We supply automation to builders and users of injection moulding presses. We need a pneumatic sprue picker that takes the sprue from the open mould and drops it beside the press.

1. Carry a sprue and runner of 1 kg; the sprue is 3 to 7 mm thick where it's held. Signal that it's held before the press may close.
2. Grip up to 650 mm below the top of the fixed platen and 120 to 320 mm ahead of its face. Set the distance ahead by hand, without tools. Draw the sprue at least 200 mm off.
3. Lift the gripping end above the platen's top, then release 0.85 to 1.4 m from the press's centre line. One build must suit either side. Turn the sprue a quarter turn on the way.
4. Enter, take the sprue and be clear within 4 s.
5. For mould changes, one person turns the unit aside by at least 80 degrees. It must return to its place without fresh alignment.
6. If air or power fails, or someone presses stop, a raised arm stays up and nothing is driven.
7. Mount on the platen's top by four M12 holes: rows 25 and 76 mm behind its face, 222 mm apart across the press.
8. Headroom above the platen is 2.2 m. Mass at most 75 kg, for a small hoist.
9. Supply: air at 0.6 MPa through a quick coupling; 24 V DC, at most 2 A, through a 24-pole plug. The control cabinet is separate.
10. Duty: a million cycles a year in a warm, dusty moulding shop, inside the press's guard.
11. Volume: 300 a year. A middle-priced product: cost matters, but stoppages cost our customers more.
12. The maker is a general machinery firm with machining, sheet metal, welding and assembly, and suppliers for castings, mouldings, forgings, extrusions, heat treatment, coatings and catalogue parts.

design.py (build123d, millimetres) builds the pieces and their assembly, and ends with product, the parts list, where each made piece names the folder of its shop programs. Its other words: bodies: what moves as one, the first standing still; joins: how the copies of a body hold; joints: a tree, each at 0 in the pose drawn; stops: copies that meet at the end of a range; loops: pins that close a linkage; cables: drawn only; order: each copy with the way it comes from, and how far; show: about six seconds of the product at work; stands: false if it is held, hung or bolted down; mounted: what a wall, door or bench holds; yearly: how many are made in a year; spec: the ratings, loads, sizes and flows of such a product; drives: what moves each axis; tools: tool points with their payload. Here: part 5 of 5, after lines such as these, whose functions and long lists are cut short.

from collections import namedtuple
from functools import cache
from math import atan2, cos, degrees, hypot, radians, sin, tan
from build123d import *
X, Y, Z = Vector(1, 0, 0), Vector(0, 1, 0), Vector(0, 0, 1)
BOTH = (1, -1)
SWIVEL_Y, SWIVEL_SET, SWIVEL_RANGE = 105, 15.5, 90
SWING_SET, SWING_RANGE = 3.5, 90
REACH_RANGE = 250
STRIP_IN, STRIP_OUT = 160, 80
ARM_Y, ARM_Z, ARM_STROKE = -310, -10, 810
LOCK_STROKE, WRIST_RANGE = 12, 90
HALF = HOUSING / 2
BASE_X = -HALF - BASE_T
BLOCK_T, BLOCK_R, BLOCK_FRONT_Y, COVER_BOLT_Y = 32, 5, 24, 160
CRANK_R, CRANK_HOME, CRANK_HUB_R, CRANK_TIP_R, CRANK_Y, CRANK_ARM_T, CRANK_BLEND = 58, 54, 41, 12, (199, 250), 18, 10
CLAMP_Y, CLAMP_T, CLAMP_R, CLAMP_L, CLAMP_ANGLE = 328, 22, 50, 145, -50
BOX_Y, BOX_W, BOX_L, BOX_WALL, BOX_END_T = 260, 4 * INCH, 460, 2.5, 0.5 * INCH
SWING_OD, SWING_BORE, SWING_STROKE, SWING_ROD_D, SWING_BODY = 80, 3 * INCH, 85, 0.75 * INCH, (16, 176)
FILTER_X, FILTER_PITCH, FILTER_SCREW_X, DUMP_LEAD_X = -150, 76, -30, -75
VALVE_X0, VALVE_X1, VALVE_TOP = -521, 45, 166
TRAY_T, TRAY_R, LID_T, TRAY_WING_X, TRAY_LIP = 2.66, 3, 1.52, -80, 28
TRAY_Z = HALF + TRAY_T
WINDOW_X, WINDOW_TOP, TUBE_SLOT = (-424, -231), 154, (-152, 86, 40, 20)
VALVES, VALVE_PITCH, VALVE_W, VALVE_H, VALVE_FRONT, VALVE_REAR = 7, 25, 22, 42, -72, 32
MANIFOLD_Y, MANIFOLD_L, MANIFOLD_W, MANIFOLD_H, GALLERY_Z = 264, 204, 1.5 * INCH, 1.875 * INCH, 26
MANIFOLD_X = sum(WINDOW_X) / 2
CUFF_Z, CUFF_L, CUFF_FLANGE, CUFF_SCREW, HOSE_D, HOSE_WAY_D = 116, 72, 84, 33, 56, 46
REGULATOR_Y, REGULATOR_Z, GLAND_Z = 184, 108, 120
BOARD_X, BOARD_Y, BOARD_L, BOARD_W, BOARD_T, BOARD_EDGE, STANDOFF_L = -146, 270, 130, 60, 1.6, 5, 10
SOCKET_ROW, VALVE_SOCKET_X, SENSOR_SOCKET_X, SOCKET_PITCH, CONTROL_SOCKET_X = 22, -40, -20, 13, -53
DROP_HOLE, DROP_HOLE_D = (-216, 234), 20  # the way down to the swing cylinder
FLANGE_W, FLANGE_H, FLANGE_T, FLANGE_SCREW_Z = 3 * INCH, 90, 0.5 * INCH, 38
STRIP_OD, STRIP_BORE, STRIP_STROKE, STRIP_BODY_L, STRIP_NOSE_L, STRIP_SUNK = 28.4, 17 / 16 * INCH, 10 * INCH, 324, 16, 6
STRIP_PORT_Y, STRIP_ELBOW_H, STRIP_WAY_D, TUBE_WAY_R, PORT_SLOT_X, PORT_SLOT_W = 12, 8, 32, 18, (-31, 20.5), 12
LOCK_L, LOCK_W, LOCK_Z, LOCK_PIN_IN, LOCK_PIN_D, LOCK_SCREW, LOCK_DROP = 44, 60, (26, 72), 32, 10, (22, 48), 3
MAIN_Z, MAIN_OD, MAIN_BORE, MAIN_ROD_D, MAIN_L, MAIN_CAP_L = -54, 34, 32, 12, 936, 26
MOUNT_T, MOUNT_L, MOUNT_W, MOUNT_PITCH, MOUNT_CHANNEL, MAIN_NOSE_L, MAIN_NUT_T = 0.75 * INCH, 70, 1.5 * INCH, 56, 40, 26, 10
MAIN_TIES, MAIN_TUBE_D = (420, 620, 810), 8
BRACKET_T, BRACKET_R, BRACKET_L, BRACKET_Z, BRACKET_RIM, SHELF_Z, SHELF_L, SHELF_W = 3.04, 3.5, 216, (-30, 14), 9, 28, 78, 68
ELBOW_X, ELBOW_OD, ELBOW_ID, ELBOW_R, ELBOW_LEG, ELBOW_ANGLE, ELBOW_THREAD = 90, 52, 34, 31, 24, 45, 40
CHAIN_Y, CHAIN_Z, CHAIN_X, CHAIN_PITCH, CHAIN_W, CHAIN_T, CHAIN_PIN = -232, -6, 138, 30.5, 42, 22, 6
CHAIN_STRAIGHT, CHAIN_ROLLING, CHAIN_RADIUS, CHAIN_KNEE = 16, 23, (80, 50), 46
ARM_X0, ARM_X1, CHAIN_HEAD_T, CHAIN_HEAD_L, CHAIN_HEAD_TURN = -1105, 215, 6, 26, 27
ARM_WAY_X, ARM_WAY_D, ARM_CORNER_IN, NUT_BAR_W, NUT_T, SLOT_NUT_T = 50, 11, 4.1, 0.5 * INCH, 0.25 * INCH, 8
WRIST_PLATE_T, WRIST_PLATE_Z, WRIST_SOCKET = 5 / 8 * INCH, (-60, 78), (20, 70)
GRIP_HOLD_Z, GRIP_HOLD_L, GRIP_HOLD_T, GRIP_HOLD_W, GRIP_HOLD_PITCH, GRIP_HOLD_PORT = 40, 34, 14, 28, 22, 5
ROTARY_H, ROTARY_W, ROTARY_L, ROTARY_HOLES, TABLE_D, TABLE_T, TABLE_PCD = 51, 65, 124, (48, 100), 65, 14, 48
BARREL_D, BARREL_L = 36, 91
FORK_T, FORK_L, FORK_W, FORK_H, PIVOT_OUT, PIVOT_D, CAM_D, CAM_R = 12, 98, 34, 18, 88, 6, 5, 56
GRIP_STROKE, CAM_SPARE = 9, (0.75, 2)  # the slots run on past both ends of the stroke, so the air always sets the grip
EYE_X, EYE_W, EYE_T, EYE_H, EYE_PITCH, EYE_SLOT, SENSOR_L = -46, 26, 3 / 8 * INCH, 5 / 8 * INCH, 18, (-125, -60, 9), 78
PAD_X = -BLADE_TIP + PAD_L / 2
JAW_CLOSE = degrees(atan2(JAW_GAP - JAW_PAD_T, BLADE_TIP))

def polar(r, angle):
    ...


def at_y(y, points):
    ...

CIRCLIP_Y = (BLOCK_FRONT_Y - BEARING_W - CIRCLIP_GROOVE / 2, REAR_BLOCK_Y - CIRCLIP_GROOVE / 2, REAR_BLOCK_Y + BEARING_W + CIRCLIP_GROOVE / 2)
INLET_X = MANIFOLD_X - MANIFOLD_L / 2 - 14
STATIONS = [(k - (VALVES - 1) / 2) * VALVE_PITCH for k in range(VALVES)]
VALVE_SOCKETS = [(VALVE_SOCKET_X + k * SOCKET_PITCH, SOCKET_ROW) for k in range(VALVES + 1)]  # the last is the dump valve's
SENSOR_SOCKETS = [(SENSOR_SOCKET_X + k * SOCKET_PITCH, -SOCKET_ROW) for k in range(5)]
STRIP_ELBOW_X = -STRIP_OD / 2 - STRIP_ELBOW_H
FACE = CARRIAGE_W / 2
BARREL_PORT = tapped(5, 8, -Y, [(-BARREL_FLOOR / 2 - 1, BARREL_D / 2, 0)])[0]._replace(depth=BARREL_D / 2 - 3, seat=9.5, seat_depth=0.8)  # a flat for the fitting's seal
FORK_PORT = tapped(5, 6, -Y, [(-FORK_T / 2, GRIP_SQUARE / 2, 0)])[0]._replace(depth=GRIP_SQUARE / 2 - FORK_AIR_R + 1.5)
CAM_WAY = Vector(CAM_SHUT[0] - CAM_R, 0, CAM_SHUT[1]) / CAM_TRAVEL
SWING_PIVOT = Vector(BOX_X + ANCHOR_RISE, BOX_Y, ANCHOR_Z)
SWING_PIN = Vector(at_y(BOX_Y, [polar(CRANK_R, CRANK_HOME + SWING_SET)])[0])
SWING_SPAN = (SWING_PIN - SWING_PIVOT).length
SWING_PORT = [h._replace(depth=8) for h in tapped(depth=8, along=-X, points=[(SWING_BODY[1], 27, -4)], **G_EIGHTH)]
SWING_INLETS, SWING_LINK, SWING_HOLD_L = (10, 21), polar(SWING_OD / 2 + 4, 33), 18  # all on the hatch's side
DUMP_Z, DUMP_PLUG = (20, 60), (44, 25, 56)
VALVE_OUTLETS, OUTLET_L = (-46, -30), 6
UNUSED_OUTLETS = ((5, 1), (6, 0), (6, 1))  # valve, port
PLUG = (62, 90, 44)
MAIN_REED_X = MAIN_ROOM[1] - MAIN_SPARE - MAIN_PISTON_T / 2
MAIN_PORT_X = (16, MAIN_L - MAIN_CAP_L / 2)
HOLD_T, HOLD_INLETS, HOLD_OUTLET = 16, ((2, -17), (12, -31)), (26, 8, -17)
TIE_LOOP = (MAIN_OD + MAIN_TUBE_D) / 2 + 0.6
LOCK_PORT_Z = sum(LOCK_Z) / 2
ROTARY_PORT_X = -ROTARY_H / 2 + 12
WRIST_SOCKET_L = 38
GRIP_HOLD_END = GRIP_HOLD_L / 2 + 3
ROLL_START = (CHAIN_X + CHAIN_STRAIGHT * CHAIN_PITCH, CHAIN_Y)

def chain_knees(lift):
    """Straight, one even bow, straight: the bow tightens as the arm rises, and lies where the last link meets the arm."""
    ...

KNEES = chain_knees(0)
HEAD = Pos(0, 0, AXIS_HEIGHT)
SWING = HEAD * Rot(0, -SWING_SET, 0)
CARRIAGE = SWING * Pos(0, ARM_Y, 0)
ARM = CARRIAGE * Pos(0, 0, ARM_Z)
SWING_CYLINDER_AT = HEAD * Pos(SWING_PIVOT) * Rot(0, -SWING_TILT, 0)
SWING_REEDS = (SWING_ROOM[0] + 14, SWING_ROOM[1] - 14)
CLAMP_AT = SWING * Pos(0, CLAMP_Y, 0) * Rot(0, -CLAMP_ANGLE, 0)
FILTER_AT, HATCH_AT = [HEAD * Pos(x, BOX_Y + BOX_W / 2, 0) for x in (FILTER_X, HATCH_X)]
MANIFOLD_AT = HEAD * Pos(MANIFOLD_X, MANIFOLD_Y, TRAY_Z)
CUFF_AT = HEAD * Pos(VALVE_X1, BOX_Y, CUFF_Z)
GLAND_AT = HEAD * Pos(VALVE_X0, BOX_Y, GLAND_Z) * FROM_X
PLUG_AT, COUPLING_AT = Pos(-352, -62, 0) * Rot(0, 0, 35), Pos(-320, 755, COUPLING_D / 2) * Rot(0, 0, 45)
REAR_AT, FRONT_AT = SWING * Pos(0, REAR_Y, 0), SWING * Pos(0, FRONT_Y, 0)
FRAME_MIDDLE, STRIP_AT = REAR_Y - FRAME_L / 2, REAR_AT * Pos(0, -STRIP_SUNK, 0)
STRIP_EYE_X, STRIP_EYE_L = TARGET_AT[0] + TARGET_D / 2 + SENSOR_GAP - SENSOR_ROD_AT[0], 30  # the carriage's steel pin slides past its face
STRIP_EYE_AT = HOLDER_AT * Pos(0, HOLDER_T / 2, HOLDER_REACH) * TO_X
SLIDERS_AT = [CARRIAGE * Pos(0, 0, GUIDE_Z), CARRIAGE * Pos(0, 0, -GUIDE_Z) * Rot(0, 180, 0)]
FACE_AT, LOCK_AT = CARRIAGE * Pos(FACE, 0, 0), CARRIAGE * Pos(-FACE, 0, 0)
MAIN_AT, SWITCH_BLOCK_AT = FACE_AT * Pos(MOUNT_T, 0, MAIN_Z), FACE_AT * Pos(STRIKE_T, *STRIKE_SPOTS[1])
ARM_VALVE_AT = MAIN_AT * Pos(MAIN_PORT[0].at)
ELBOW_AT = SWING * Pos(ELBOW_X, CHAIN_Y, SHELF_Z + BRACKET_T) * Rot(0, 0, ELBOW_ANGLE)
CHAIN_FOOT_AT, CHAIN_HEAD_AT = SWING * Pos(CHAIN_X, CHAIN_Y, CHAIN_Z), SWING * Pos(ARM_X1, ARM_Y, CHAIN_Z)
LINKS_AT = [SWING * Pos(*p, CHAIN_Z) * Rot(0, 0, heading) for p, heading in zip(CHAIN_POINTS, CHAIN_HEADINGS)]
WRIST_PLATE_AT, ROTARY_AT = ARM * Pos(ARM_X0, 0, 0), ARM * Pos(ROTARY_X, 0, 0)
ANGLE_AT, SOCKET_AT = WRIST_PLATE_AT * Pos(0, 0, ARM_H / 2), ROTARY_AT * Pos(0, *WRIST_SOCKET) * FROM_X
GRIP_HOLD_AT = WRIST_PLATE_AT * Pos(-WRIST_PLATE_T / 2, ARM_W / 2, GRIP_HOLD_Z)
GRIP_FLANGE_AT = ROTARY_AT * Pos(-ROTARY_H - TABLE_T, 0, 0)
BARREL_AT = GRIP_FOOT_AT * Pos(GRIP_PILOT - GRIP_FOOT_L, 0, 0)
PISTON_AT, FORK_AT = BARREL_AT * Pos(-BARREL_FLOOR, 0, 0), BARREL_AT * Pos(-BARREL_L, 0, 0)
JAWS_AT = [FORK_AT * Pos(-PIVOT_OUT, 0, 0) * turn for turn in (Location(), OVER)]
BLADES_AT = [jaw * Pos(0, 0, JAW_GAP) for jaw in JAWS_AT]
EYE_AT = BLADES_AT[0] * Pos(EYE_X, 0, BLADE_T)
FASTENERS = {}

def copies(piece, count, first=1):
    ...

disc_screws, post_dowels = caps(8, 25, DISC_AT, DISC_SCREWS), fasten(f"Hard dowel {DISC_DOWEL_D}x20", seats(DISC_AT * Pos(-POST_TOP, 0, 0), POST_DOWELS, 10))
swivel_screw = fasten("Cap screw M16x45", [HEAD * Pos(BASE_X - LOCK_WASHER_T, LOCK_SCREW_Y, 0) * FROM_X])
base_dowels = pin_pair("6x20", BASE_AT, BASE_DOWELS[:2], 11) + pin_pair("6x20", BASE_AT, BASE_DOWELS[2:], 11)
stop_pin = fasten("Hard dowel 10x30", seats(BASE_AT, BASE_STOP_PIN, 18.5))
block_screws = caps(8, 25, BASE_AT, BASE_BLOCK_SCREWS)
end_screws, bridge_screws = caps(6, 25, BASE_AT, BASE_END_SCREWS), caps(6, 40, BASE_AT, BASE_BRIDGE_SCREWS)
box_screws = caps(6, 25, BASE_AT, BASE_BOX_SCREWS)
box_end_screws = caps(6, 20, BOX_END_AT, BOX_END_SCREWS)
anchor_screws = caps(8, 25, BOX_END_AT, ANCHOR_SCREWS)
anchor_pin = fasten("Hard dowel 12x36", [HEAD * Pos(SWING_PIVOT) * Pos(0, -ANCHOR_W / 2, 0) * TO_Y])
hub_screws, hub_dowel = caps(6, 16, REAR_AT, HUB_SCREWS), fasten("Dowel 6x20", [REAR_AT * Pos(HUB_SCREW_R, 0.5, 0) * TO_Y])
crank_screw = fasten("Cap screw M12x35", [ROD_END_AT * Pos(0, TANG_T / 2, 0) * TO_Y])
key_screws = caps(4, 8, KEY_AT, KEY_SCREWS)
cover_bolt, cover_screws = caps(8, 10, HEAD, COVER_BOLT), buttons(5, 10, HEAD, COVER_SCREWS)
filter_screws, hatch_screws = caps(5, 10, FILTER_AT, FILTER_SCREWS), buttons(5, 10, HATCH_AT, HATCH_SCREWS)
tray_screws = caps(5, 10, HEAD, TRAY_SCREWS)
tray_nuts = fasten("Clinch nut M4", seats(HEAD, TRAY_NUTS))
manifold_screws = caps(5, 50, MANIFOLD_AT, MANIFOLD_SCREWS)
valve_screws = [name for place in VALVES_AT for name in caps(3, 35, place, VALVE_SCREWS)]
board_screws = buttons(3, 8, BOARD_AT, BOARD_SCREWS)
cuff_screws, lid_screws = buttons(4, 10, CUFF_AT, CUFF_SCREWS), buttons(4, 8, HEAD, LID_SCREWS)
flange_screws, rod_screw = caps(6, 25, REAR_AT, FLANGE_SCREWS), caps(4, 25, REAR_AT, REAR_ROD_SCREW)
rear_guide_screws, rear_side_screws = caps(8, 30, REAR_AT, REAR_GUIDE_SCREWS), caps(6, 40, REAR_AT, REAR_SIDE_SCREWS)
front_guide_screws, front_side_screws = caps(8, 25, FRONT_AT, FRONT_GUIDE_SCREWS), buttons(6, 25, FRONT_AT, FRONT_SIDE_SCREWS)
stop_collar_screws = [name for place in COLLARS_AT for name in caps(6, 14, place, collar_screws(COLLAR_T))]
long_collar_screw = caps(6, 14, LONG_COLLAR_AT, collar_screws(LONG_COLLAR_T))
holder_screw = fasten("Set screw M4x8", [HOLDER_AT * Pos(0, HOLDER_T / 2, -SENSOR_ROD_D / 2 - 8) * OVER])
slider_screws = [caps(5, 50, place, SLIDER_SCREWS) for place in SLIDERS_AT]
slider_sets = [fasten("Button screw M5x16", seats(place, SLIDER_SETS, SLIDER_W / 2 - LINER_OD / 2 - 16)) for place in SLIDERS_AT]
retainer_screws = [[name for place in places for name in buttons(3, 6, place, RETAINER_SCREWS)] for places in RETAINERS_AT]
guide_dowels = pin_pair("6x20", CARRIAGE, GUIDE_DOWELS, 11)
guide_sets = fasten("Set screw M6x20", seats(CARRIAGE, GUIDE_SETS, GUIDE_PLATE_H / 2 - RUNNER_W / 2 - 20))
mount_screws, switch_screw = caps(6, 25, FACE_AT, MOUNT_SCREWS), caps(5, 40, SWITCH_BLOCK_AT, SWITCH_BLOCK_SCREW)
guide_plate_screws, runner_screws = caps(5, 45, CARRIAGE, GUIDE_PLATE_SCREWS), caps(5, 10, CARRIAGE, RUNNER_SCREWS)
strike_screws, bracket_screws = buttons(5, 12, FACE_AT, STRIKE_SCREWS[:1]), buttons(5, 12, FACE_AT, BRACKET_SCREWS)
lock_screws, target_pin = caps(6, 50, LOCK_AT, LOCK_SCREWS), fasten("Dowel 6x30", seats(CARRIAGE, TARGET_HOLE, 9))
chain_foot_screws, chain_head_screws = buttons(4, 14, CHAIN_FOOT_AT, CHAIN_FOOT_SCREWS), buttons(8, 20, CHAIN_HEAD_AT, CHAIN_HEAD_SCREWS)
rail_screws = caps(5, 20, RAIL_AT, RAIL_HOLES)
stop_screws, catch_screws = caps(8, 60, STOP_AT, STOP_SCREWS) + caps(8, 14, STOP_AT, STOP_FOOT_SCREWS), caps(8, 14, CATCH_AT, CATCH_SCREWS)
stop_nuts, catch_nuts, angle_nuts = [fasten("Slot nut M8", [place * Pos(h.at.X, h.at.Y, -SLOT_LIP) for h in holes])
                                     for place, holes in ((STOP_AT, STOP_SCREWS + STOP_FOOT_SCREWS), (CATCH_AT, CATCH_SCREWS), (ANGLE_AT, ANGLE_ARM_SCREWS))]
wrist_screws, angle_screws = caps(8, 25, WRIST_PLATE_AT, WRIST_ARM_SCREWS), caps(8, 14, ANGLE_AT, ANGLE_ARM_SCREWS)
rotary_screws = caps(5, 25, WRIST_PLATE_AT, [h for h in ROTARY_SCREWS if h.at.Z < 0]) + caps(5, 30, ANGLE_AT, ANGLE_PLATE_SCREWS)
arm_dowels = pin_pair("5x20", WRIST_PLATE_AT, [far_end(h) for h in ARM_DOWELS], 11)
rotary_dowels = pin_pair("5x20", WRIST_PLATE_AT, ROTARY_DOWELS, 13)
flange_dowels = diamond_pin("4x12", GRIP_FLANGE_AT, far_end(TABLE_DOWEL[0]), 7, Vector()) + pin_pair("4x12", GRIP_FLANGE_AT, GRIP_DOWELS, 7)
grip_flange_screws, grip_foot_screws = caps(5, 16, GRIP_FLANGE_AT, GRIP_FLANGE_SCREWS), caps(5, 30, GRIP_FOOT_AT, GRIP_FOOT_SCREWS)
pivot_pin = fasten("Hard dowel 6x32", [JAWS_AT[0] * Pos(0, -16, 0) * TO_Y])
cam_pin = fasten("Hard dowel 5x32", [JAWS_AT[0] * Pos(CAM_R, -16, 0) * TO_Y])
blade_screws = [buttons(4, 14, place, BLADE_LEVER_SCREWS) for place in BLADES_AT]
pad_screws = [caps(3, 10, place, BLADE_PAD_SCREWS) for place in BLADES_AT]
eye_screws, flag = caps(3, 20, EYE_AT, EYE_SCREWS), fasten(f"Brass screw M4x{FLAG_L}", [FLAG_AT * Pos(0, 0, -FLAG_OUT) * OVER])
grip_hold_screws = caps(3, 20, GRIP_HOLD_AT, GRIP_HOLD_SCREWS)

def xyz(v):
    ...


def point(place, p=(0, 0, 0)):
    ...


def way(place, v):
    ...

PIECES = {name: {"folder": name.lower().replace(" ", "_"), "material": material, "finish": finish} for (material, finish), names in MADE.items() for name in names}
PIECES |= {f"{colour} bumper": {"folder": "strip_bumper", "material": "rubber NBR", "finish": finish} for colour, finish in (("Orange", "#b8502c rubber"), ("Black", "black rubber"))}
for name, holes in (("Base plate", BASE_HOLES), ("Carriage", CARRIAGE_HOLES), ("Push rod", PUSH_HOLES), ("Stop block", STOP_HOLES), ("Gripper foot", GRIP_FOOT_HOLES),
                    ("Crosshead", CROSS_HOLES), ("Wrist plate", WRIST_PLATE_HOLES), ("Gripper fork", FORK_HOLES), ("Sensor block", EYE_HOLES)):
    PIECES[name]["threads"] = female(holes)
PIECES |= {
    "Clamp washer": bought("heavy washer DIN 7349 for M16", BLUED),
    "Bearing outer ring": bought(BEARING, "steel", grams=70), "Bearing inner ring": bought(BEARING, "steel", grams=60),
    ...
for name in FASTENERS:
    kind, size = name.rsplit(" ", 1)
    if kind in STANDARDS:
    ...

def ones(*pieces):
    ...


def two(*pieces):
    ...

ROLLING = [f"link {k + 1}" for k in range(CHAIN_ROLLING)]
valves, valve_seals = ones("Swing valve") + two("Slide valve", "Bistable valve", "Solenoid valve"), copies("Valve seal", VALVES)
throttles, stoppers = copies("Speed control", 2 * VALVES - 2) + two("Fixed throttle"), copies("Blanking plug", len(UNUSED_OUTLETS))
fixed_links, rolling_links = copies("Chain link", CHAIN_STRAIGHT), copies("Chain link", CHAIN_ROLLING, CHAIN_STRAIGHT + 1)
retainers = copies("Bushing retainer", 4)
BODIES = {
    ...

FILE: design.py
    "head": (ones("Base plate", "Toe clamp", "Clamp washer", "Bearing block", "Rear block", "Cover bridge", "End plate", "Housing cover", "Cylinder box", "Box hatch", "Box end", "Anchor", "Filter regulator",
                  "Dump valve", "Valve tray", "Tray grommet", "Valve lid", "Lid grommet", "Manifold", "Inlet elbow", "Gallery plug", "Valve board", "Grip regulator", "Regulator nut", "Quick exhaust valve",
                  "Hose cuff", "Hose clip", "Cable gland", "Gland nut")
             + two("Bearing outer ring", "Swing shock absorber", "Swing stop nut") + valves + valve_seals + throttles + stoppers + copies("Standoff", 4)
             + swivel_screw + base_dowels + stop_pin + block_screws + end_screws + bridge_screws + box_screws + box_end_screws + anchor_screws + anchor_pin + cover_bolt + cover_screws
             + filter_screws + hatch_screws + tray_screws + tray_nuts + manifold_screws + valve_screws + board_screws + cuff_screws + lid_screws),
    "spindle": (ones("Spindle", "Crank", "Crank key", "Rod end ball", "Shaft key", "Shaft clamp", "Clamp sleeve", "Clamp lever") + two("Bearing inner ring", "Split bush")
                + copies("Circlip", len(CIRCLIP_Y)) + crank_screw + key_screws),
    "swing barrel": ones("Swing cylinder", "Swing holding valve") + two("Swing reed switch"),
    "swing rod": ones("Swing rod", "Rod end", "Rod end nut"),
    "frame": (ones("Swing shaft", "Shaft bumper", "Rear plate", "Cylinder flange", "Strip cylinder", "Strip elbow", "Strip fitting", "Strip nose nut", "Front plate", "Sensor rod", "Sensor holder", "Strip sensor",
                   "Sensor nut", "Orange bumper", "Black bumper", "Long collar")
              + two("Side bar", "Guide shaft", "Stop collar") + hub_screws + hub_dowel + flange_screws + rear_guide_screws + rear_side_screws + front_guide_screws + front_side_screws + holder_screw
              + rod_screw + stop_collar_screws + long_collar_screw),
    "carriage": (ones("Carriage", "Strip rod", "Strip rod nut", "Guide plate", "Strike plate", "Switch block", "Chain bracket", "Hose elbow", "Elbow nut", "Lock cylinder", "Lock port", "Cylinder mount",
                      "Main cylinder", "Main cylinder cap", "Main nose nut", "Arm holding valve", "Arm reed switch", "Chain foot")
                 + two("Bushing block", "Guide block", "Chain foot nut") + ["Hose clip-2"] + copies("Linear bearing", 4) + retainers + copies("Bearing screw nut", 4) + copies("Cable tie", len(MAIN_TIES))
                 + fixed_links + target_pin + sum(slider_screws + slider_sets + retainer_screws, []) + guide_dowels + guide_sets + guide_plate_screws + runner_screws + strike_screws + switch_screw
                 + bracket_screws + lock_screws + mount_screws + chain_foot_screws),
    "lock pin": ones("Lock pin"),
    "arm": (ones("Arm", "Rail", "Nut bar", "Stop block", "Arm shock absorber", "Shock dial", "Arm shock nut", "Catch", "Push rod", "Crosshead", "Push rod washer", "Floating joint", "Main rod", "Wrist plate",
                 "Wrist angle", "Wrist socket", "Grip holding valve", "Rotary actuator", "Chain head")
            + two("Arm grommet", "Push rod nut", "Rise shock absorber", "Rise shock nut") + rail_screws + stop_screws + catch_screws + angle_screws + stop_nuts + catch_nuts + angle_nuts
            + wrist_screws + rotary_screws + arm_dowels + rotary_dowels + chain_head_screws + grip_hold_screws),
    "wrist": (ones("Rotary table", "Gripper flange", "Gripper foot", "Gripper barrel", "Gripper fork", "Cover seal", "Rod seal") + two("Push fitting", "Tie rod", "Tie rod nut")
              + grip_flange_screws + grip_foot_screws + flange_dowels + pivot_pin),
    "piston": ones("Gripper piston", "Piston seal") + cam_pin,
    "upper jaw": ones("Jaw lever", "Jaw blade", "Jaw pad", "Sensor block", "Sprue sensor") + ["Sensor nut-2"] + blade_screws[0] + pad_screws[0] + eye_screws,
    "lower jaw": ["Jaw lever-2", "Jaw blade-2", "Jaw pad-2", "Flag ring-1"] + two("Flag washer", "Flag nut") + blade_screws[1] + pad_screws[1] + flag,
    **{body: [link] for body, link in zip(ROLLING, rolling_links)},
}

JOINS = [
    # MIG welds all round; the column's go through its wall, and their toes are TIG-dressed, as every stroke bends them both ways
    ["Column-1", "Foot-1", "weld"], ["Column cap-1", "Column-1", "weld"], ["Swivel post-1", "Column cap-1", "weld"],
    *[[pin, piece, "press"] for piece, pins in (("Swivel post-1", post_dowels), ("Base plate-1", base_dowels + stop_pin), ("Rear plate-1", hub_dowel), ("Carriage-1", guide_dowels + target_pin),
                                                ("Wrist plate-1", arm_dowels + rotary_dowels), ("Gripper flange-1", flange_dowels)) for pin in pins],
    ["Bearing outer ring-1", "Bearing block-1", "press"], ["Bearing outer ring-2", "Rear block-1", "press"],
    *[[name, "Spindle-1", "press"] for name in two("Bearing inner ring", "Split bush") + ones("Crank")],
    ["Shaft clamp-1", "Spindle-1", "clamp"],
    [*anchor_pin, "Anchor-1", "press"],
    *[[name, "Swing cylinder-1", "clamp"] for name in two("Swing reed switch")],
    *[[name, "Valve tray-1", "press"] for name in tray_nuts + copies("Standoff", 4)],
    *[[name, valves[valve], "press"] for name, (valve, _) in zip(stoppers, UNUSED_OUTLETS)],  # the ports' collets hold them
    ["Hose clip-1", "Hose cuff-1", "clamp"], ["Hose clip-2", "Hose elbow-1", "clamp"],  # the hose's ends lie between
    ["Shaft bumper-1", "Swing shaft-1", "press"],
    *[[name, "Guide shaft-2", "clamp"] for name in two("Stop collar")], ["Long collar-1", "Guide shaft-1", "clamp"],
    *[[name, "Guide shaft-2", "press"] for name in ones("Orange bumper", "Black bumper")],
    ["Tray grommet-1", "Cylinder box-1", "press"], *[[name, "Arm-1", "press"] for name in two("Arm grommet")],
    ["Lid grommet-1", "Valve lid-1", "press"],  # grommets snap in by an inner lip, which is left off
    ["Arm reed switch-1", "Main cylinder-1", "clamp"], *[[name, "Main cylinder-1", "tie"] for name in copies("Cable tie", len(MAIN_TIES))],
    ["Main cylinder cap-1", "Main cylinder-1", "crimp"], ["Lock port-1", "Lock cylinder-1", "press"],  # both come so from their makers
    *[[link, before, "linked"] for link, before in zip(fixed_links, ["Chain foot-1"] + fixed_links)],  # these hinge like the rest, but always lie straight
    [*pivot_pin, "Gripper fork-1", "press"], [*cam_pin, "Gripper piston-1", "press"], ["Rod seal-1", "Gripper fork-1", "press"],
]


def joint(name, kind, on, moves, place, axis, reach=None, at=(0, 0, 0), **more):
    return {"name": name, "type": kind, "on": on, "moves": moves, "at": point(place, at), "axis": way(place, axis), **({"range": list(reach)} if reach else {}), **more}


SWING_ENDS = (-SWING_SET, SWING_RANGE - SWING_SET)
SWIVEL_ENDS = (-SWIVEL_SET, SWIVEL_RANGE - SWIVEL_SET)
ROD_ENDS = [round((Vector(at_y(BOX_Y, [polar(CRANK_R, CRANK_HOME + SWING_SET + a)])[0]) - SWING_PIVOT).length - SWING_SPAN, 3) for a in SWING_ENDS]
JOINTS = [
    joint("swivel", "hinge", "pedestal", "head", HEAD, X, SWIVEL_ENDS, (BASE_X, SWIVEL_Y, 0), holds_by=["Toe clamp-1", "Swivel disc-1"]),
    # To one side as keyed; with the key in its other seat the same quarter turn goes to the other side
    joint("swing", "hinge", "head", "spindle", HEAD, -Y, SWING_ENDS, (0, COVER_BOLT_Y, 0)),
    joint("swing barrel", "hinge", "head", "swing barrel", SWING_CYLINDER_AT, Y),
    joint("swing rod", "slide", "swing barrel", "swing rod", SWING_CYLINDER_AT, X, (ROD_ENDS[1] - 1, ROD_ENDS[0] + 1), (SWING_BODY[1], 0, 0)),
    joint("reach", "slide", "spindle", "frame", SWING, -Y, (0, REACH_RANGE), (0, CLAMP_Y, 0), holds_by=["Split bush-2", "Swing shaft-1"]),
    joint("strip", "slide", "frame", "carriage", CARRIAGE, Y, (-STRIP_OUT, STRIP_IN)),
    joint("arm", "slide", "carriage", "arm", ARM, X, (0, ARM_STROKE), after={"lock": LOCK_STROKE}),
    joint("lock", "slide", "carriage", "lock pin", LOCK_AT, Z, (0, LOCK_STROKE), (-LOCK_PIN_IN, 0, LOCK_Z[0])),
    joint("wrist", "hinge", "arm", "wrist", GRIP_FLANGE_AT, X, (0, WRIST_RANGE)),
    joint("grip", "slide", "wrist", "piston", PISTON_AT, -X, (0, GRIP_STROKE)),
    *[joint(jaw, "hinge", "wrist", jaw, place, -Y, (0, round(JAW_CLOSE, 2))) for jaw, place in zip(("upper jaw", "lower jaw"), JAWS_AT)],
    *[joint(body, "hinge", on, body, place, -Z, (round(-knee - 4, 2), round(CHAIN_KNEE - knee, 2)), limp=True) for body, on, place, knee in zip(ROLLING, ["carriage"] + ROLLING, LINKS_AT, KNEES)],
]
STOPS = [{"joint": name, "at": at, "between": list(pair)} for name, at, *pair in (
    *[("swivel", at, *stop_pin, "Swivel disc-1") for at in SWIVEL_ENDS],
    *[("swing", at, "Crank-1", shock) for at, shock in zip(SWING_ENDS, two("Swing shock absorber"))],
    ("reach", 0, "Shaft bumper-1", "Spindle-1"), ("reach", REACH_RANGE, "Shaft key-1", "Swing shaft-1"),
    ("strip", STRIP_IN, retainers[2], "Orange bumper-1"), ("strip", -STRIP_OUT, retainers[3], "Black bumper-1"),
    ("arm", 0, "Arm shock absorber-1", "Strike plate-1"), ("arm", ARM_STROKE, "Rise shock absorber-1", "Carriage-1"),
    *[("lock", at, "Lock pin-1", "Lock cylinder-1") for at in (0, LOCK_STROKE)],
    ("grip", 0, "Gripper piston-1", "Gripper barrel-1"), ("grip", GRIP_STROKE, "Jaw pad-1", "Jaw pad-2"),
    *[(jaw, *end) for jaw in ("upper jaw", "lower jaw") for end in ((0, "Gripper piston-1", "Gripper barrel-1"), (round(JAW_CLOSE, 2), "Jaw pad-1", "Jaw pad-2"))])]
LOOPS = [
    {"between": ["swing rod", "spindle"], "at": point(HEAD, SWING_PIN), "axis": xyz(Y)},
    *[{"between": [jaw, "piston"], "type": "slot", "at": point(place, (CAM_R, 0, 0)), "axis": way(place, Y), "along": way(place, CAM_WAY)} for jaw, place in zip(("upper jaw", "lower jaw"), JAWS_AT)],
    {"between": [ROLLING[-1], "arm"], "at": point(CHAIN_HEAD_AT, (CHAIN_HEAD_L, 0, 0)), "axis": way(SWING, Z)},
]

# At 6 bar, without friction. The swing is weakest at the end of its stroke, and strongest with the crank square to the rod.
DRIVES = [{"joint": name, "by": ones(*by), "rated": rated, "peak": peak, "speed": speed} for name, by, rated, peak, speed in (
    ("swing", ("Swing cylinder", "Swing rod"), 99, 158, 110), ("strip", ("Strip cylinder", "Strip rod"), 310, 340, 400),
    ("arm", ("Main cylinder", "Main rod"), 410, 480, 1000), ("lock", ("Lock cylinder", "Lock pin"), 50, 65, 150),
    ("wrist", ("Rotary actuator", "Rotary table"), 2, 2, 250), ("grip", ("Gripper barrel", "Gripper piston"), 320, 369, 80))]

# ---------------------------------------------------------------- tubes and leads
# Air: 6 bar from the shop's line, 85 L/min, by filter regulator, soft-start and dump valve and 10 mm tube to the manifold.
#   valve 1 swing, 2 x 6 mm; 2 arm, 2 x 8 mm; 3 strip, 2 x 4 mm: all 5/3, vented in the middle. 4 wrist, 2 x 4 mm; 5 grip, 2 x 4 mm, shut by quick exhaust and regulator:
#   both bistable. 6 drop lock, 4 mm; 7 spare. Unused outlets are stopped. The thinner tubes' push-in reducers are left off
#   Swing and arm each have a holding valve screwed into the cylinder: it meters the air out, and shuts it in when the valve centres, the air fails or a tube bursts.
#   The arm valve's fixed throttles hold its strokes to 1 m/s. The grip's holding valve, on the wrist plate, shuts its air in when the manifold is vented.
# Rail: 24 V DC, 1.5 A, from the control by the grey cable to the valve board's J1 and its 2 A fuse. The control's stop button cuts it:
#   the dump valve vents the manifold, valves 1 to 3 centre, swing, arm and jaws stand where they are, strip and wrist go slack, and the lock's pin springs out.
#   Nothing is driven. When the rail comes back the manifold fills slowly, and the bistable valves are where they were.
# Coils: 12 x 0.1 A, each on a BC817 (Q1 to Q12, off under 9 V) with a clamp diode, by leads from J2 to J8; the dump valve's 0.1 A straight from the rail, by a two-core lead from J9.
# Sensors: swing in, swing out, strip forward, arm up, sprue held (by the socket in the wrist plate), 10 mA each, by three-core leads from J10 to J14, and on by J1 to the control.
TUBE, LEAD_SKIN = "black plastic", "#202022 rubber"
SOCKET_Z = HALF + STANDOFF_L + BOARD_T


def run(body, place, radius, *corners):
    """A line that is laid straight from corner to corner, each rounded."""
    corners = [Vector(c) for c in corners]
    legs = [(b - a).normalized() for a, b in zip(corners, corners[1:])]
    stations = [(corners[0], legs[0])]
    for corner, u, v in zip(corners[1:], legs, legs[1:]):
        back = radius * tan(radians(u.get_angle(v) / 2))
        stations += [s for s in ((corner - u * back, u), (corner + v * back, v)) if (s[0] - stations[-1][0]).dot(u) > 1]
    if (corners[-1] - stations[-1][0]).dot(legs[-1]) > 1:
        stations.append((corners[-1], legs[-1]))
    return [[body, point(place, p), way(place, v)] for p, v in stations]


def hang(body, place, *stations):
    return [[body, point(place, p), way(place, v)] for p, v in stations]

def cable(d, finish, *parts):
    return {"d": d, "finish": finish, "through": sum(parts, [])}


def hose(side=0, up=0):
    """The corrugated hose from cuff to elbow, or a line in it."""
    # 1005 long: one length serves every reach and both sides of the press, and the ribs are left off
    def beside(p, v):
        left = Z.cross(Vector(v)).normalized()
        return Vector(p) + left * side + Vector(v).normalized().cross(left) * up, v

    return (hang("head", CUFF_AT, beside((CUFF_L, 0, 0), X)) + hang("head", HEAD, beside((445, 190, 0), (0.5, -0.75, -0.4)))
            + hang("carriage", SWING, beside((360, -105, 25), (-0.8, -0.2, 0.5))) + hang("carriage", ELBOW_AT, beside((ELBOW_R + ELBOW_LEG, 0, ELBOW_R), -X)))


def to_carriage(d, side, up, *corners):
    """From the valve box's inside, by cuff, hose and elbow, to under the chain bracket's shelf."""
    y, z = BOX_Y + side, CUFF_Z + up
    return (run("head", HEAD, 3.2 * d, *corners, (VALVE_X1 - 35, y, z), (VALVE_X1, y, z)) + hose(side, up)
            + hang("carriage", ELBOW_AT, ((ELBOW_R, -side, ELBOW_R + up), -X), ((-up, -side, 0), -Z)))


def under_elbow(side, up):
    return (SWING.inverse() * ELBOW_AT * Pos(-up, -side, -BRACKET_T - 2)).position


def from_elbow(d, side, up, drop, *corners):
    top = under_elbow(side, up)
    return run("carriage", SWING, 3.2 * d, top, (top.X, top.Y, drop), *corners)


def outlet(valve, port, level):
    x, y = MANIFOLD_X + STATIONS[valve], MANIFOLD_Y + VALVE_OUTLETS[port]
    return (x, y, TRAY_Z + MANIFOLD_H - OUTLET_L), (x, y, level)


def along_box(valve, port, level):
    start, corner = outlet(valve, port, level)
    return start, corner, (-120, corner[1], level)


def sensor_socket(k):
    x, y = BOARD_X + SENSOR_SOCKETS[k][0], BOARD_Y + SENSOR_SOCKETS[k][1]
    return (x, y, SOCKET_Z), (x, y, 96 + 4 * k)


def through_chain(d, side, up, level, y):
    """From the elbow through the chain and into the arm's hollow."""
    z = CHAIN_Z + level
    links = [hang(body, place, ((CHAIN_PITCH / 2, 0, level), X))[0] for body, place in zip(ROLLING, LINKS_AT)]
    return (from_elbow(d, side, up, z, (CHAIN_X - 16, CHAIN_Y, z), (ROLL_START[0] - CHAIN_PITCH / 2, CHAIN_Y, z)) + links
            + hang("arm", ARM, ((ARM_X1 + CHAIN_HEAD_T, 0, z - ARM_Z), -X), ((ARM_X1 - 80, y, z - ARM_Z), -X)))


def out_of_arm(y, z, x=0, level=3):
    return hang("arm", WRIST_PLATE_AT, ((ARM_WAY_X + 70, y, z * level), -X), ((ARM_WAY_X + x + 14, y, z * level), -X), ((ARM_WAY_X + x, y, z * 17), Z * z))


def wrist_tube(port, side, up, level):
    s = BOTH[port]
    return cable(4, TUBE, to_carriage(4, side, up, *along_box(3, port, 82)), through_chain(4, side, up, level, s * 2.3), out_of_arm(s * 2.3, -1),
                 hang("arm", WRIST_PLATE_AT, ((ARM_WAY_X + 2, s * 15, -36), (0.15, s * 0.5, -0.85)), ((ARM_WAY_X + 6, s * 20, -72), -Z), ((2, s * 18, -100), -X)),
                 hang("arm", ROTARY_AT, ((ROTARY_PORT_X, s * 14, -ROTARY_L / 2 - 8), Z)))


def strip_tube(port, side, up):
    """It crosses the carriage's back, and hangs in a bow that is long enough for the strip's whole stroke."""
    x, lane, back = (STRIP_ELBOW_X, TUBE_WAY_R)[port], -BOTH[port] * 4.5, STRIP_BODY_L + 12
    ends = [((x, STRIP_PORT_Y - 13, 0), Y)], [((x, back + 25, 0), Y), ((x - 13.5, back + 38.5, 0), -X), ((x - 27, back + 25, 0), -Y), ((0, back, 0), -Y)]
    return cable(4, TUBE, to_carriage(4, side, up, *along_box(2, port, 76)), from_elbow(4, side, up, -36, (56, -244 - lane, -36), (-FACE, -244 - lane, -36)),
                 hang("carriage", SWING, ((-135 - lane, -168, -52), Y)),
                 hang("frame", REAR_AT, ((x - 42, -FLANGE_T - 18, -24 - lane), (0.9, 0, 0.4)), ((x, -FLANGE_T - 2, 0), Y)), hang("frame", STRIP_AT, *ends[port]))


def grip_tube(port, *lines):
    """From the arm's hollow to the holding valve on the wrist plate."""
    s = BOTH[port]
    return cable(4, TUBE, *lines, out_of_arm(s * 2.3, 1, -1.2),
                 hang("arm", WRIST_PLATE_AT, ((ARM_WAY_X - 8, 24 + 2 * s, 44 + 5 * port), (-0.5, 0.85, 0))),
                 hang("arm", GRIP_HOLD_AT, ((GRIP_HOLD_END, GRIP_HOLD_T / 2, -s * GRIP_HOLD_PORT), -X)))


def grip_link(port):
    """From the holding valve, round the wrist, to the barrel's port or the cover's."""
    s, (place, hole) = BOTH[port], ((BARREL_AT, BARREL_PORT), (FORK_AT, FORK_PORT))[port]
    return cable(4, TUBE, hang("arm", GRIP_HOLD_AT, ((-GRIP_HOLD_END, GRIP_HOLD_T / 2, -s * GRIP_HOLD_PORT), -X)),
                 hang("arm", WRIST_PLATE_AT, ((-85, 58, 16 + 5 * port), (-0.96, 0, -0.25))),
                 hang("wrist", place, *[((40, 58, 2), -X)] * port, (hole.at + Y * (16 - hole.seat_depth), -Y)))


def valve_lead(k):
    x, level, (u, v) = MANIFOLD_X + STATIONS[k], 130 + 3.2 * k, VALVE_SOCKETS[k]
    y, z = MANIFOLD_Y + VALVE_REAR, TRAY_Z + MANIFOLD_H + VALVE_H + 4
    return cable(3, LEAD_SKIN, run("head", HEAD, 9.5, (x, y, z), (x, y + 10, z), (x + 24, y + 10, level), (BOARD_X + u - 18, y + 10, level), (BOARD_X + u, BOARD_Y + v, level - 22), (BOARD_X + u, BOARD_Y + v, SOCKET_Z)))


def dump_lead():
    (x, y), low = (BOARD_X + VALVE_SOCKETS[-1][0], BOARD_Y + VALVE_SOCKETS[-1][1]), TRAY_Z + 6
    plug = Vector(FILTER_X, BOX_Y + BOX_W / 2, 0) + DUMP_PLUG
    return cable(3, LEAD_SKIN, run("head", HEAD, 9.5, (x, y, SOCKET_Z), (x, y, 88), (DUMP_LEAD_X, y, 88), (DUMP_LEAD_X, y, low), (DUMP_LEAD_X, plug.Y, low), (plug.X, plug.Y, low), plug))


def swing_tube(port):
    x, y = DROP_HOLE[0] - 3, DROP_HOLE[1] - 3.2 * BOTH[port]
    inlet = Vector(SWING_BODY[1] + SWING_HOLD_L + 6, SWING_PORT[0].at.Y, SWING_INLETS[port])
    return cable(6, TUBE, run("head", HEAD, 19, *outlet(0, port, 64), (-290, 226 + 14 * port, 64), (-262, 226 + 14 * port, 75), (x, y, 75), (x, y, HALF - 4)),
                 hang("head", HEAD, ((x - 20, y + 8, 37 + 3 * port), (-0.8, 0.6, 0)), ((x - 46, y + 36, 37 + 3 * port), (-0.7, 0.7, -0.1))), hang("swing barrel", SWING_CYLINDER_AT, (inlet, -X)))


def swing_lead(k):
    (x, y), (start, corner) = DROP_HOLE, sensor_socket(k)
    y += 5 * (1 - 2 * k)
    side, switch = SWING_OD / 2 + 2.5, SWING_REEDS[k] + 13
    return cable(3, LEAD_SKIN, run("head", HEAD, 9.5, start, corner, (x + 5, y, corner[2]), (x + 5, y, HALF - 6)), hang("head", HEAD, ((x - 8 - 5 * k, BOX_Y + 4, 44), (-0.6, 0.8, 0))),
                 hang("swing barrel", SWING_CYLINDER_AT, ((SWING_BODY[1] + 40, side, 14 - 6 * k), -X), *[((SWING_REEDS[1] - 16, side, 8), -X)] * (1 - k), ((switch, side, 0), -X)))


def arm_tube(port, side, up):
    """Both go to the holding valve on the cylinder's front port."""
    x, z = HOLD_INLETS[port]
    return cable(8, TUBE, to_carriage(8, side, up, *along_box(1, port, 70)), from_elbow(8, side, up, MAIN_Z + z, (FACE + MOUNT_T + MAIN_PORT_X[0] + x, ARM_Y + MAIN_OD / 2 + HOLD_T + 6, MAIN_Z + z)))


TIE_Y, TIE_Z = polar(TIE_LOOP, 15)
REED_Y, REED_Z = polar(MAIN_OD / 2 + 2.5, -40)
CABLE_COIL = ((-560, -150, -20), (-390, -165, 10), (-235, -50, 70), (-290, 155, 140), (-510, 190, 190), (-690, 70, 235), (-745, -130, 280), (-630, -240, 0))
SLOT_X, GRIP_REGULATOR_X = TUBE_SLOT[0], VALVE_X1 - TRAY_T - 42
CABLES = [
    cable(HOSE_D, "#7c8b96 plastic", hose()),
    cable(14, "#78868a rubber", hang("head", GLAND_AT, ((0, 0, -11), Z), ((0, 0, 30), Z)),
          hang("pedestal", HEAD, ((-612, 190, 122), (-0.25, -0.96, 0)), ((-642, -10, 96), (-0.1, -0.9, -0.42)), ((-640, -84, -40), (0.1, -0.15, -0.98))),
          hang("pedestal", Location(), *[((x, y, 7), polar(1, heading)) for x, y, heading in CABLE_COIL], ((-480, -165, 22), polar(1, 40))), hang("pedestal", PLUG_AT, ((-26, 0, PLUG[2] / 2), X))),
    cable(8, LEAD_SKIN, run("head", HEAD, 25, (VALVE_X0 + 11, BOX_Y, GLAND_Z), (VALVE_X0 + 28, BOX_Y, GLAND_Z), (-452, 298, 101), (-245, 298, 101), (-212, 290, 122),
                            (BOARD_X + CONTROL_SOCKET_X, BOARD_Y, 100), (BOARD_X + CONTROL_SOCKET_X, BOARD_Y, SOCKET_Z))),
    cable(10, TUBE, hang("pedestal", COUPLING_AT, ((0, 0, 0), -X)), hang("pedestal", Location(), ((-440, 600, 5), -Y), ((-240, 420, 5), polar(1, -45))), hang("head", FILTER_AT, ((0, 25, -70), Z), ((0, 25, -32), Z))),
    cable(10, TUBE, hang("head", FILTER_AT, ((0, 25, DUMP_Z[1] + 12), Z)),
          hang("head", HEAD, ((-205, 340, 112), (-0.95, 0.05, 0.3)), ((-330, 352, 165), -X), ((-392, 358, 100), -Z), ((-325, 372, 40), X), ((-222, 380, 105), Z), ((-305, 372, 170), -X),
               ((-415, 366, 120), (-0.7, 0, -0.7)), ((INLET_X, 330, TRAY_Z + GALLERY_Z), -Y), ((INLET_X, MANIFOLD_Y + 24, TRAY_Z + GALLERY_Z), -Y))),
    dump_lead(),
    # swing
    swing_tube(0), swing_tube(1), swing_lead(0), swing_lead(1),
    cable(6, TUBE, hang("swing barrel", SWING_CYLINDER_AT, ((SWING_BODY[1], *SWING_LINK), -X), ((SWING_BODY[0] + 31, *SWING_LINK), -X))),
    # arm
    arm_tube(0, 0, 10), arm_tube(1, 9, 4),
    cable(8, TUBE, hang("carriage", ARM_VALVE_AT, (HOLD_OUTLET, X)),
          run("carriage", MAIN_AT, 26, (150, TIE_Y, TIE_Z), (MAIN_TIES[-1] + 10, TIE_Y, TIE_Z), (MAIN_PORT_X[1] - 38, 38, 0), (MAIN_PORT_X[1] - 20, 38, 0))),
    cable(4, LEAD_SKIN, to_carriage(4, 10, -4, *sensor_socket(3)), from_elbow(4, 10, -4, -44, (200, ARM_Y + REED_Y + 1, MAIN_Z + REED_Z - 1), (FACE + MOUNT_T + MAIN_REED_X - 40, ARM_Y + REED_Y + 1, MAIN_Z + REED_Z - 1),
                                                                              (FACE + MOUNT_T + MAIN_REED_X - 13, ARM_Y + REED_Y, MAIN_Z + REED_Z))),
    cable(4, TUBE, to_carriage(4, 2, 2, *along_box(5, 0, 87)), from_elbow(4, 2, 2, -36, (60, -244, -36), (-70, -244, -36), (-124, -258, 25), (-124, ARM_Y, LOCK_PORT_Z), (-FACE - LOCK_L - 9, ARM_Y, LOCK_PORT_Z))),
    # strip
    strip_tube(0, -7, 7), strip_tube(1, -4, 2),
    cable(3, LEAD_SKIN, to_carriage(3, -11, 2, *sensor_socket(2)), from_elbow(3, -11, 2, -66, (110, -225, -66)), hang("carriage", SWING, ((185, -160, -70), Y)),
          hang("frame", STRIP_EYE_AT, ((0, 0, STRIP_EYE_X + STRIP_EYE_L + 20), -Z), ((0, 0, STRIP_EYE_X + STRIP_EYE_L), -Z))),
    # wrist and gripper
    wrist_tube(0, -3, -3, -10), wrist_tube(1, 3, -4, -5),
    cable(4, TUBE, run("head", HEAD, 13, *outlet(4, 0, 91), (SLOT_X - 20, 218, 89), (SLOT_X + 16, REGULATOR_Y + 8, 88), (GRIP_REGULATOR_X - 104, REGULATOR_Y, REGULATOR_Z - 4), (GRIP_REGULATOR_X - 82, REGULATOR_Y, REGULATOR_Z - 4))),
    grip_tube(0, to_carriage(4, -3, -9, (GRIP_REGULATOR_X - 10, REGULATOR_Y + 8, REGULATOR_Z + 15), (-95, REGULATOR_Y + 12, REGULATOR_Z + 22), (SLOT_X - 4, 192, 112), (SLOT_X + 6, 198, 86), (SLOT_X + 12, 228, 90), (-90, 238, 92)),
              through_chain(4, -3, -9, 0, 2.3)),
    grip_tube(1, to_carriage(4, -9, -5, *along_box(4, 1, 88)), through_chain(4, -9, -5, 4.5, -2.3)),
    grip_link(0), grip_link(1),
    cable(3, LEAD_SKIN, to_carriage(3, 3, -10, *sensor_socket(4)), through_chain(3, 3, -10, 9, 0), out_of_arm(0, 1, 2.6, 7),
          hang("arm", WRIST_PLATE_AT, ((ARM_WAY_X - 4, 8, 56), (-0.5, 0.3, 0.8))), hang("arm", SOCKET_AT, ((0, 0, -WRIST_PLATE_T - 4), Z))),
    cable(3, LEAD_SKIN, hang("arm", SOCKET_AT, ((0, 0, WRIST_SOCKET_L), Z)), hang("arm", WRIST_PLATE_AT, ((-110, 26, 88), (-0.9, 0, -0.4))),
          hang("wrist", BARREL_AT, ((-22, 30, 26), (-0.8, -0.6, 0)), ((-58, 8, 28), (-0.95, -0.3, 0)), ((-BARREL_L - FORK_T, 0, 29), -X)), hang("upper jaw", EYE_AT, ((12, 0, EYE_H / 2), -X))),
    *[valve_lead(k) for k in range(VALVES)],
]


# ---------------------------------------------------------------- order of assembly
def put(names, side=None, travel=0, place=HEAD, **more):
    names = names if isinstance(names, list) else [names if "-" in names or "@" in names else f"{names}-1"]
    return {"put": names, **({"from": way(place, side), "travel": travel} if side else {}), **more}


def fit(*lists):
    """Screws, pins and nuts go in along their own axes: one step for each direction."""
    steps = {}
    for name in sum(lists, []):
        piece, number = name.rsplit("-", 1)
        side = way(FASTENERS[piece][int(number) - 1], Z)
        step = steps.setdefault(tuple(round(c, 2) + 0 for c in side), {"put": [], "from": side, "travel": 0})
        step["put"].append(name)
        step["travel"] = max(step["travel"], (int(piece.split("x")[-1]) if "x" in piece else 0) + 20)
    return list(steps.values())


def steer(names, place, *moves):
    return {"put": names, "path": [xyz(Vector(way(place, m)) * m.length) for m in moves]}


def group(name, *steps):
    return {"group": name, "steps": list(steps)}


def bearing(k):
    return [f"Bearing outer ring-{k}", f"Bearing inner ring-{k}"]


def slider(k):
    place = SLIDERS_AT[k - 1]
    return group(f"slider {k}", put(f"Bushing block-{k}"), put(f"Linear bearing-{2 * k - 1}", Y, 60, place), put(f"Linear bearing-{2 * k}", -Y, 60, place),
                 put(retainers[2 * k - 2], Y, 10, place), put(retainers[2 * k - 1], -Y, 10, place), *fit(retainer_screws[k - 1]),
                 put(copies("Bearing screw nut", 2, 2 * k - 1), X, 10, place), *fit(slider_sets[k - 1]))


def jaw(k, *more):
    place = BLADES_AT[k - 1]
    return group(f"jaw {k}", put(f"Jaw blade-{k}"), put(f"Jaw pad-{k}", -Z, 20, place), *fit(pad_screws[k - 1]), *more)


ORDER = [
    put("Foot"), put("Column", X, 50), put("Column cap", X, 30), put("Swivel post", X, 30), put(post_dowels, X, 30),
    group("base", put("Base plate"), put(base_dowels + stop_pin, X, 40), put(two("Swing shock absorber"), -X, 90), put(two("Swing stop nut"), X, 70)),
    put("@base", X, 60), put("Swivel disc", X, 60), *fit(disc_screws), put("Toe clamp", X, 60), put("Clamp washer", -Y, 80), steer(swivel_screw, HEAD, -X * 45.5, -Y * 120),
    group("spindle", put("Spindle"), put("Split bush-1", -Y, 40), put("Split bush-2", Y, 40), put("Crank key", Z, 20, SWING), put("Crank", Y, 190),
          put(bearing(1), -Y, 50), put("Circlip-1", -Y, 40), put("Circlip-2", Y, 90), put(bearing(2), Y, 90), put("Circlip-3", Y, 80), put("Bearing block", -Y, 50), put("Rear block", Y, 90)),
    put("@spindle", X, 150), steer(block_screws[:2], HEAD, -X * 40, -Y * 120), *fit(block_screws[2:]),
    group("cylinder box", put("Cylinder box"),
          group("swing cylinder", put("Anchor"), put(ones("Swing cylinder", "Swing rod"), X, 60, SWING_CYLINDER_AT), put(anchor_pin, Y, 50),
                put("Swing reed switch-1", X, 520, SWING_CYLINDER_AT), put("Swing reed switch-2", X, 450, SWING_CYLINDER_AT), put("Swing holding valve", X, 30, SWING_CYLINDER_AT)),
          put("@swing cylinder", -X, 620), put("Rod end nut", X, 40, SWING_CYLINDER_AT), put(ones("Rod end", "Rod end ball"), X, 40, SWING_CYLINDER_AT),
          put("Box end", -X, 30), *fit(box_end_screws, anchor_screws), put("Box hatch", Y, 30), *fit(hatch_screws)),
    put("@cylinder box", -X, 140), *fit(box_screws), *fit(crank_screw), put("End plate", Y, 60), steer(end_screws, HEAD, -X * 40, Y * 80),
    group("service unit", put("Filter regulator"), put("Dump valve", Z, 20)), put("@service unit", Y, 30), *fit(filter_screws),
    group("frame core", put("Rear plate"), put(hub_dowel, -Y, 30), put("Swing shaft", Y, 50), *fit(hub_screws), put("Shaft bumper", Y, 680),
          group("strip cylinder", put(ones("Strip cylinder", "Strip rod")), put("Strip elbow", -X, 20, SWING), put("Strip fitting", Y, 20), put("Cylinder flange", -Y, 260), put("Strip nose nut", -Y, 260)),
          put("@strip cylinder", -Y, 350), *fit(flange_screws),
          put(two("Guide shaft"), -Y, 30), *fit(rear_guide_screws), put(two("Side bar"), -Y, 30), *fit(rear_side_screws)),
    put("@frame core", -Y, 650), put("Shaft key", -Z, 30, SWING), *fit(key_screws), put("Shaft clamp", Y, 310), put("Clamp sleeve", Y, 30), put("Clamp lever", Z, 50, CLAMP_AT),
    put("Cover bridge", X, 120), *fit(bridge_screws), put("Housing cover", X, 130), *fit(cover_bolt, cover_screws),
    group("valve bank", put("Manifold"), put("Inlet elbow", -X, 30), put("Gallery plug", X, 30), put(valve_seals, Z, 10), put(valves, Z, 30), *fit(valve_screws),
          put(throttles, -Y, 20), put(stoppers, -Z, 20)),
    group("tray", put("Valve tray"), *fit(tray_nuts), put(copies("Standoff", 4), -Z, 20), put("Cable gland", -X, 30), put("Gland nut", X, 20),
          put("Grip regulator", -X, 60), put("Regulator nut", X, 50), put("Quick exhaust valve", -X, 20), put("Hose cuff", X, 20), *fit(cuff_screws), put("Hose clip", X, 30)),
    put("@tray", Z, 60), *fit(tray_screws), put("Tray grommet", Z, 120), put("@valve bank", Z, 120), *fit(manifold_screws), put("Valve board", Z, 110), *fit(board_screws),
    put("Valve lid", Z, 120), *fit(lid_screws), put("Lid grommet", -Y, 15),
    put(["Long collar-1", "Stop collar-1"], -Y, 420), *fit(long_collar_screw, stop_collar_screws[:1]), put("Orange bumper", -Y, 420),
    group("strip switch", put("Sensor holder"), put("Strip sensor", X, 40, SWING), put("Sensor nut", X, 20, SWING), put("Sensor rod", -Y, 60), *fit(holder_screw)),
    put("@strip switch", -Y, 430), *fit(rod_screw),
    put("Strip rod nut", -Y, 40),
    group("carriage", put("Carriage"), *fit(target_pin, guide_dowels), slider(1), put("@slider 1", Z, 20, SWING), slider(2), put("@slider 2", -Z, 20, SWING), *fit(*slider_screws),
          put(ones("Strike plate", "Chain bracket"), X, 20, SWING), put("Switch block", X, 20, SWING), *fit(strike_screws, switch_screw, bracket_screws),
          put(ones("Lock cylinder", "Lock port", "Lock pin"), -X, 20, SWING), *fit(lock_screws),
          put("Hose elbow", Z, 30, SWING), steer(ones("Elbow nut"), SWING, -Z * 7.5, -Y * 200), put("Hose clip-2", X, 30, ELBOW_AT),
          put("Chain foot", -Y, 60), *fit(chain_foot_screws), put(two("Chain foot nut"), Y, 15)),
    put("@carriage", -Y, 240), put("Black bumper", -Y, 60), put("Stop collar-2", -Y, 60), *fit(stop_collar_screws[1:]),
    group("arm", put("Arm"), put("Arm grommet-1", Z, 20, ARM), put("Arm grommet-2", -Z, 20, ARM), put("Nut bar", X, 1330, ARM), put("Rail", -Y, 30), *fit(rail_screws), put(two("Guide block"), X, 340, ARM),
          put(catch_nuts, -X, 260, ARM), put("Catch", Z, 20, ARM), *fit(catch_screws), put(angle_nuts, -X, 50, ARM),
          put(stop_nuts[2:], X, 160, ARM), put(stop_nuts[:2], X, 120, ARM), put("Stop block", Z, 20, ARM), *fit(stop_screws)),
    put("@arm", -Y, 200), put("Guide plate", -Y, 100), *fit(guide_plate_screws, guide_sets), *fit(runner_screws), put("Front plate", -Y, 30), *fit(front_guide_screws, front_side_screws),
    put(ones("Arm shock absorber", "Shock dial"), X, 120, ARM), put("Arm shock nut", X, 120, ARM),
    group("main cylinder", put(ones("Main cylinder", "Main cylinder cap", "Main rod")), put("Arm reed switch", -X, 1820, ARM), put("Cylinder mount", -X, 940, ARM), put("Main nose nut", -X, 940, ARM)),
    put("@main cylinder", X, 1150, ARM), *fit(mount_screws), put("Arm holding valve", Y, 20), put("Push rod nut-2", -X, 40, ARM),
    group("push rod", put("Push rod"), put("Crosshead", X, 30, ARM), put("Push rod washer", X, 20, ARM), put("Push rod nut", X, 20, ARM), put("Floating joint", X, 40, ARM)),
    put("@push rod", -X, 290, ARM), put(two("Rise shock absorber"), -X, 60, ARM), put(two("Rise shock nut"), -X, 80, ARM), put(copies("Cable tie", len(MAIN_TIES)), in_place="tied"),
    group("gripper", put("Gripper flange"), put(flange_dowels, -X, 30, ARM), put("Gripper foot", -X, 20, ARM), *fit(grip_foot_screws),
          group("barrel", put("Gripper barrel"), put("Push fitting", Y, 20)), put("@barrel", -X, 20, ARM),
          group("fork", put("Gripper fork"), put("Push fitting-2", Y, 20), put("Rod seal", X, 15, ARM), put("Cover seal", X, 15, ARM), put("Gripper piston", X, 120, ARM), put("Piston seal", X, 20, ARM),
                put("Jaw lever-1", Z, 40, ARM), put("Jaw lever-2", -Z, 40, ARM), put(pivot_pin + cam_pin, -Y, 50)),
          put("@fork", -X, 90, ARM), put(two("Tie rod"), -X, 220, ARM), put(two("Tie rod nut"), -X, 110, ARM),
          jaw(1), put("@jaw 1", Z, 20, ARM), *fit(blade_screws[0]),
          put("Sensor block", Z, 20, ARM), *fit(eye_screws), put("Sprue sensor", -X, 120, ARM), put("Sensor nut-2", -X, 130, ARM),
          group("flag", put(flag), put("Flag ring", -Z, 55, ARM), put("Flag nut-2", -Z, 35, ARM), put("Flag washer-2", -Z, 35, ARM)),
          jaw(2, put("@flag", Z, 25, ARM), put("Flag washer-1", -Z, 15, ARM), put("Flag nut-1", -Z, 15, ARM)), put("@jaw 2", -Z, 60, ARM), *fit(blade_screws[1])),
    group("wrist plate", put("Wrist plate"), put(arm_dowels + rotary_dowels, -X, 40, ARM), put("Wrist socket", -X, 30, ARM)),
    put("@wrist plate", -X, 30, ARM), *fit(wrist_screws), steer(ones("Wrist angle"), ARM, X * 6, Z * 70), put(ones("Rotary actuator", "Rotary table"), -X, 20, ARM),
    steer(rotary_screws[:2], ARM, X * 30, -Z * 60), *fit(rotary_screws[2:]), *fit(angle_screws),
    put("Grip holding valve", Y, 20), *fit(grip_hold_screws),
    put("@gripper", -X, 20, ARM), *fit(grip_flange_screws),
    put("Chain head", X, 30, ARM), *fit(chain_head_screws), *[put(link, in_place="opened") for link in fixed_links + rolling_links],  # the links snap together
    put(ones("Control plug", "Air coupling plug"), Z, 30),
]


# ---------------------------------------------------------------- one cycle: take the sprue, rise, swing out, drop it, return
def lift(start, end, seconds, steps=9):
    """The arm's stroke, with the chain rolling along."""
    moves = []
    for k in range(1, steps + 1):
        height = start + (end - start) * k / steps
        knees = {body: round(knee - drawn, 2) for n, (body, knee, drawn) in enumerate(zip(ROLLING, chain_knees(height), KNEES)) if n not in (0, CHAIN_ROLLING // 2)}
        moves.append({"move": {"arm": height, **knees}, "seconds": round(seconds / steps, 3), "steady": True})
    return moves


SHOW = [
    {"move": {"swing": SWING_ENDS[0], "strip": STRIP_IN}, "seconds": 0.6}, {"move": {"grip": GRIP_STROKE}, "seconds": 0.3}, {"move": {"strip": 0, "lock": LOCK_STROKE}, "seconds": 0.5},
    *lift(0, ARM_STROKE, 0.95), {"move": {"lock": 0}, "seconds": 0.2}, {"move": {"swing": SWING_ENDS[1], "wrist": WRIST_RANGE}, "seconds": 1.1},
    {"move": {"grip": 0}, "seconds": 0.3}, {"move": {"swing": 0, "wrist": 0}, "seconds": 1.1}, {"move": {"lock": LOCK_STROKE}, "seconds": 0.2}, *lift(ARM_STROKE, 0, 0.9),
    {"move": {"lock": 0}, "seconds": 0.1},
]

product = {
    "name": "Pneumatic sprue picker AX-40",
    "yearly": 300,
    "pieces": PIECES, "bodies": BODIES, "joins": JOINS, "joints": JOINTS, "stops": STOPS, "loops": LOOPS, "drives": DRIVES,
    "tools": [{"on": "Jaw pad-1", "at": point(JAWS_AT[0], (PAD_X, 0, 0)), "payload_kg": 1}],
    "cables": CABLES, "order": ORDER, "show": SHOW,
    "stands": False, "mounted": ["Foot-1"],
    "spec": {"grams": 58000, "volts": 24, "watts": 20,
             "flows": [{"of": "air", "bar": 6, "bore": 5, "in": point(MANIFOLD_AT, (12 - MANIFOLD_L / 2, 0, GALLERY_Z)), "out": point(MANIFOLD_AT, (STATIONS[-1], 0, MANIFOLD_H - 2))}],
             "work": [{"drive": "swing rod", "by": "fluid", "out": "swing", "travel": SWING_RANGE, "newtons": 30000, "rated": 2560},  # payload and speeding up, over the arm's own weight
                      {"drive": "grip", "by": "fluid", "out": "upper jaw", "travel": round(JAW_CLOSE, 1), "newtons": 10000, "rated": 369}],
             "loads": [{"on": "Jaw pad-1", "newtons": 10, "way": way(ARM, -X)}, {"in": "Gripper barrel-1", "bar": 7}, {"in": "Manifold-1", "bar": 7}]},
}
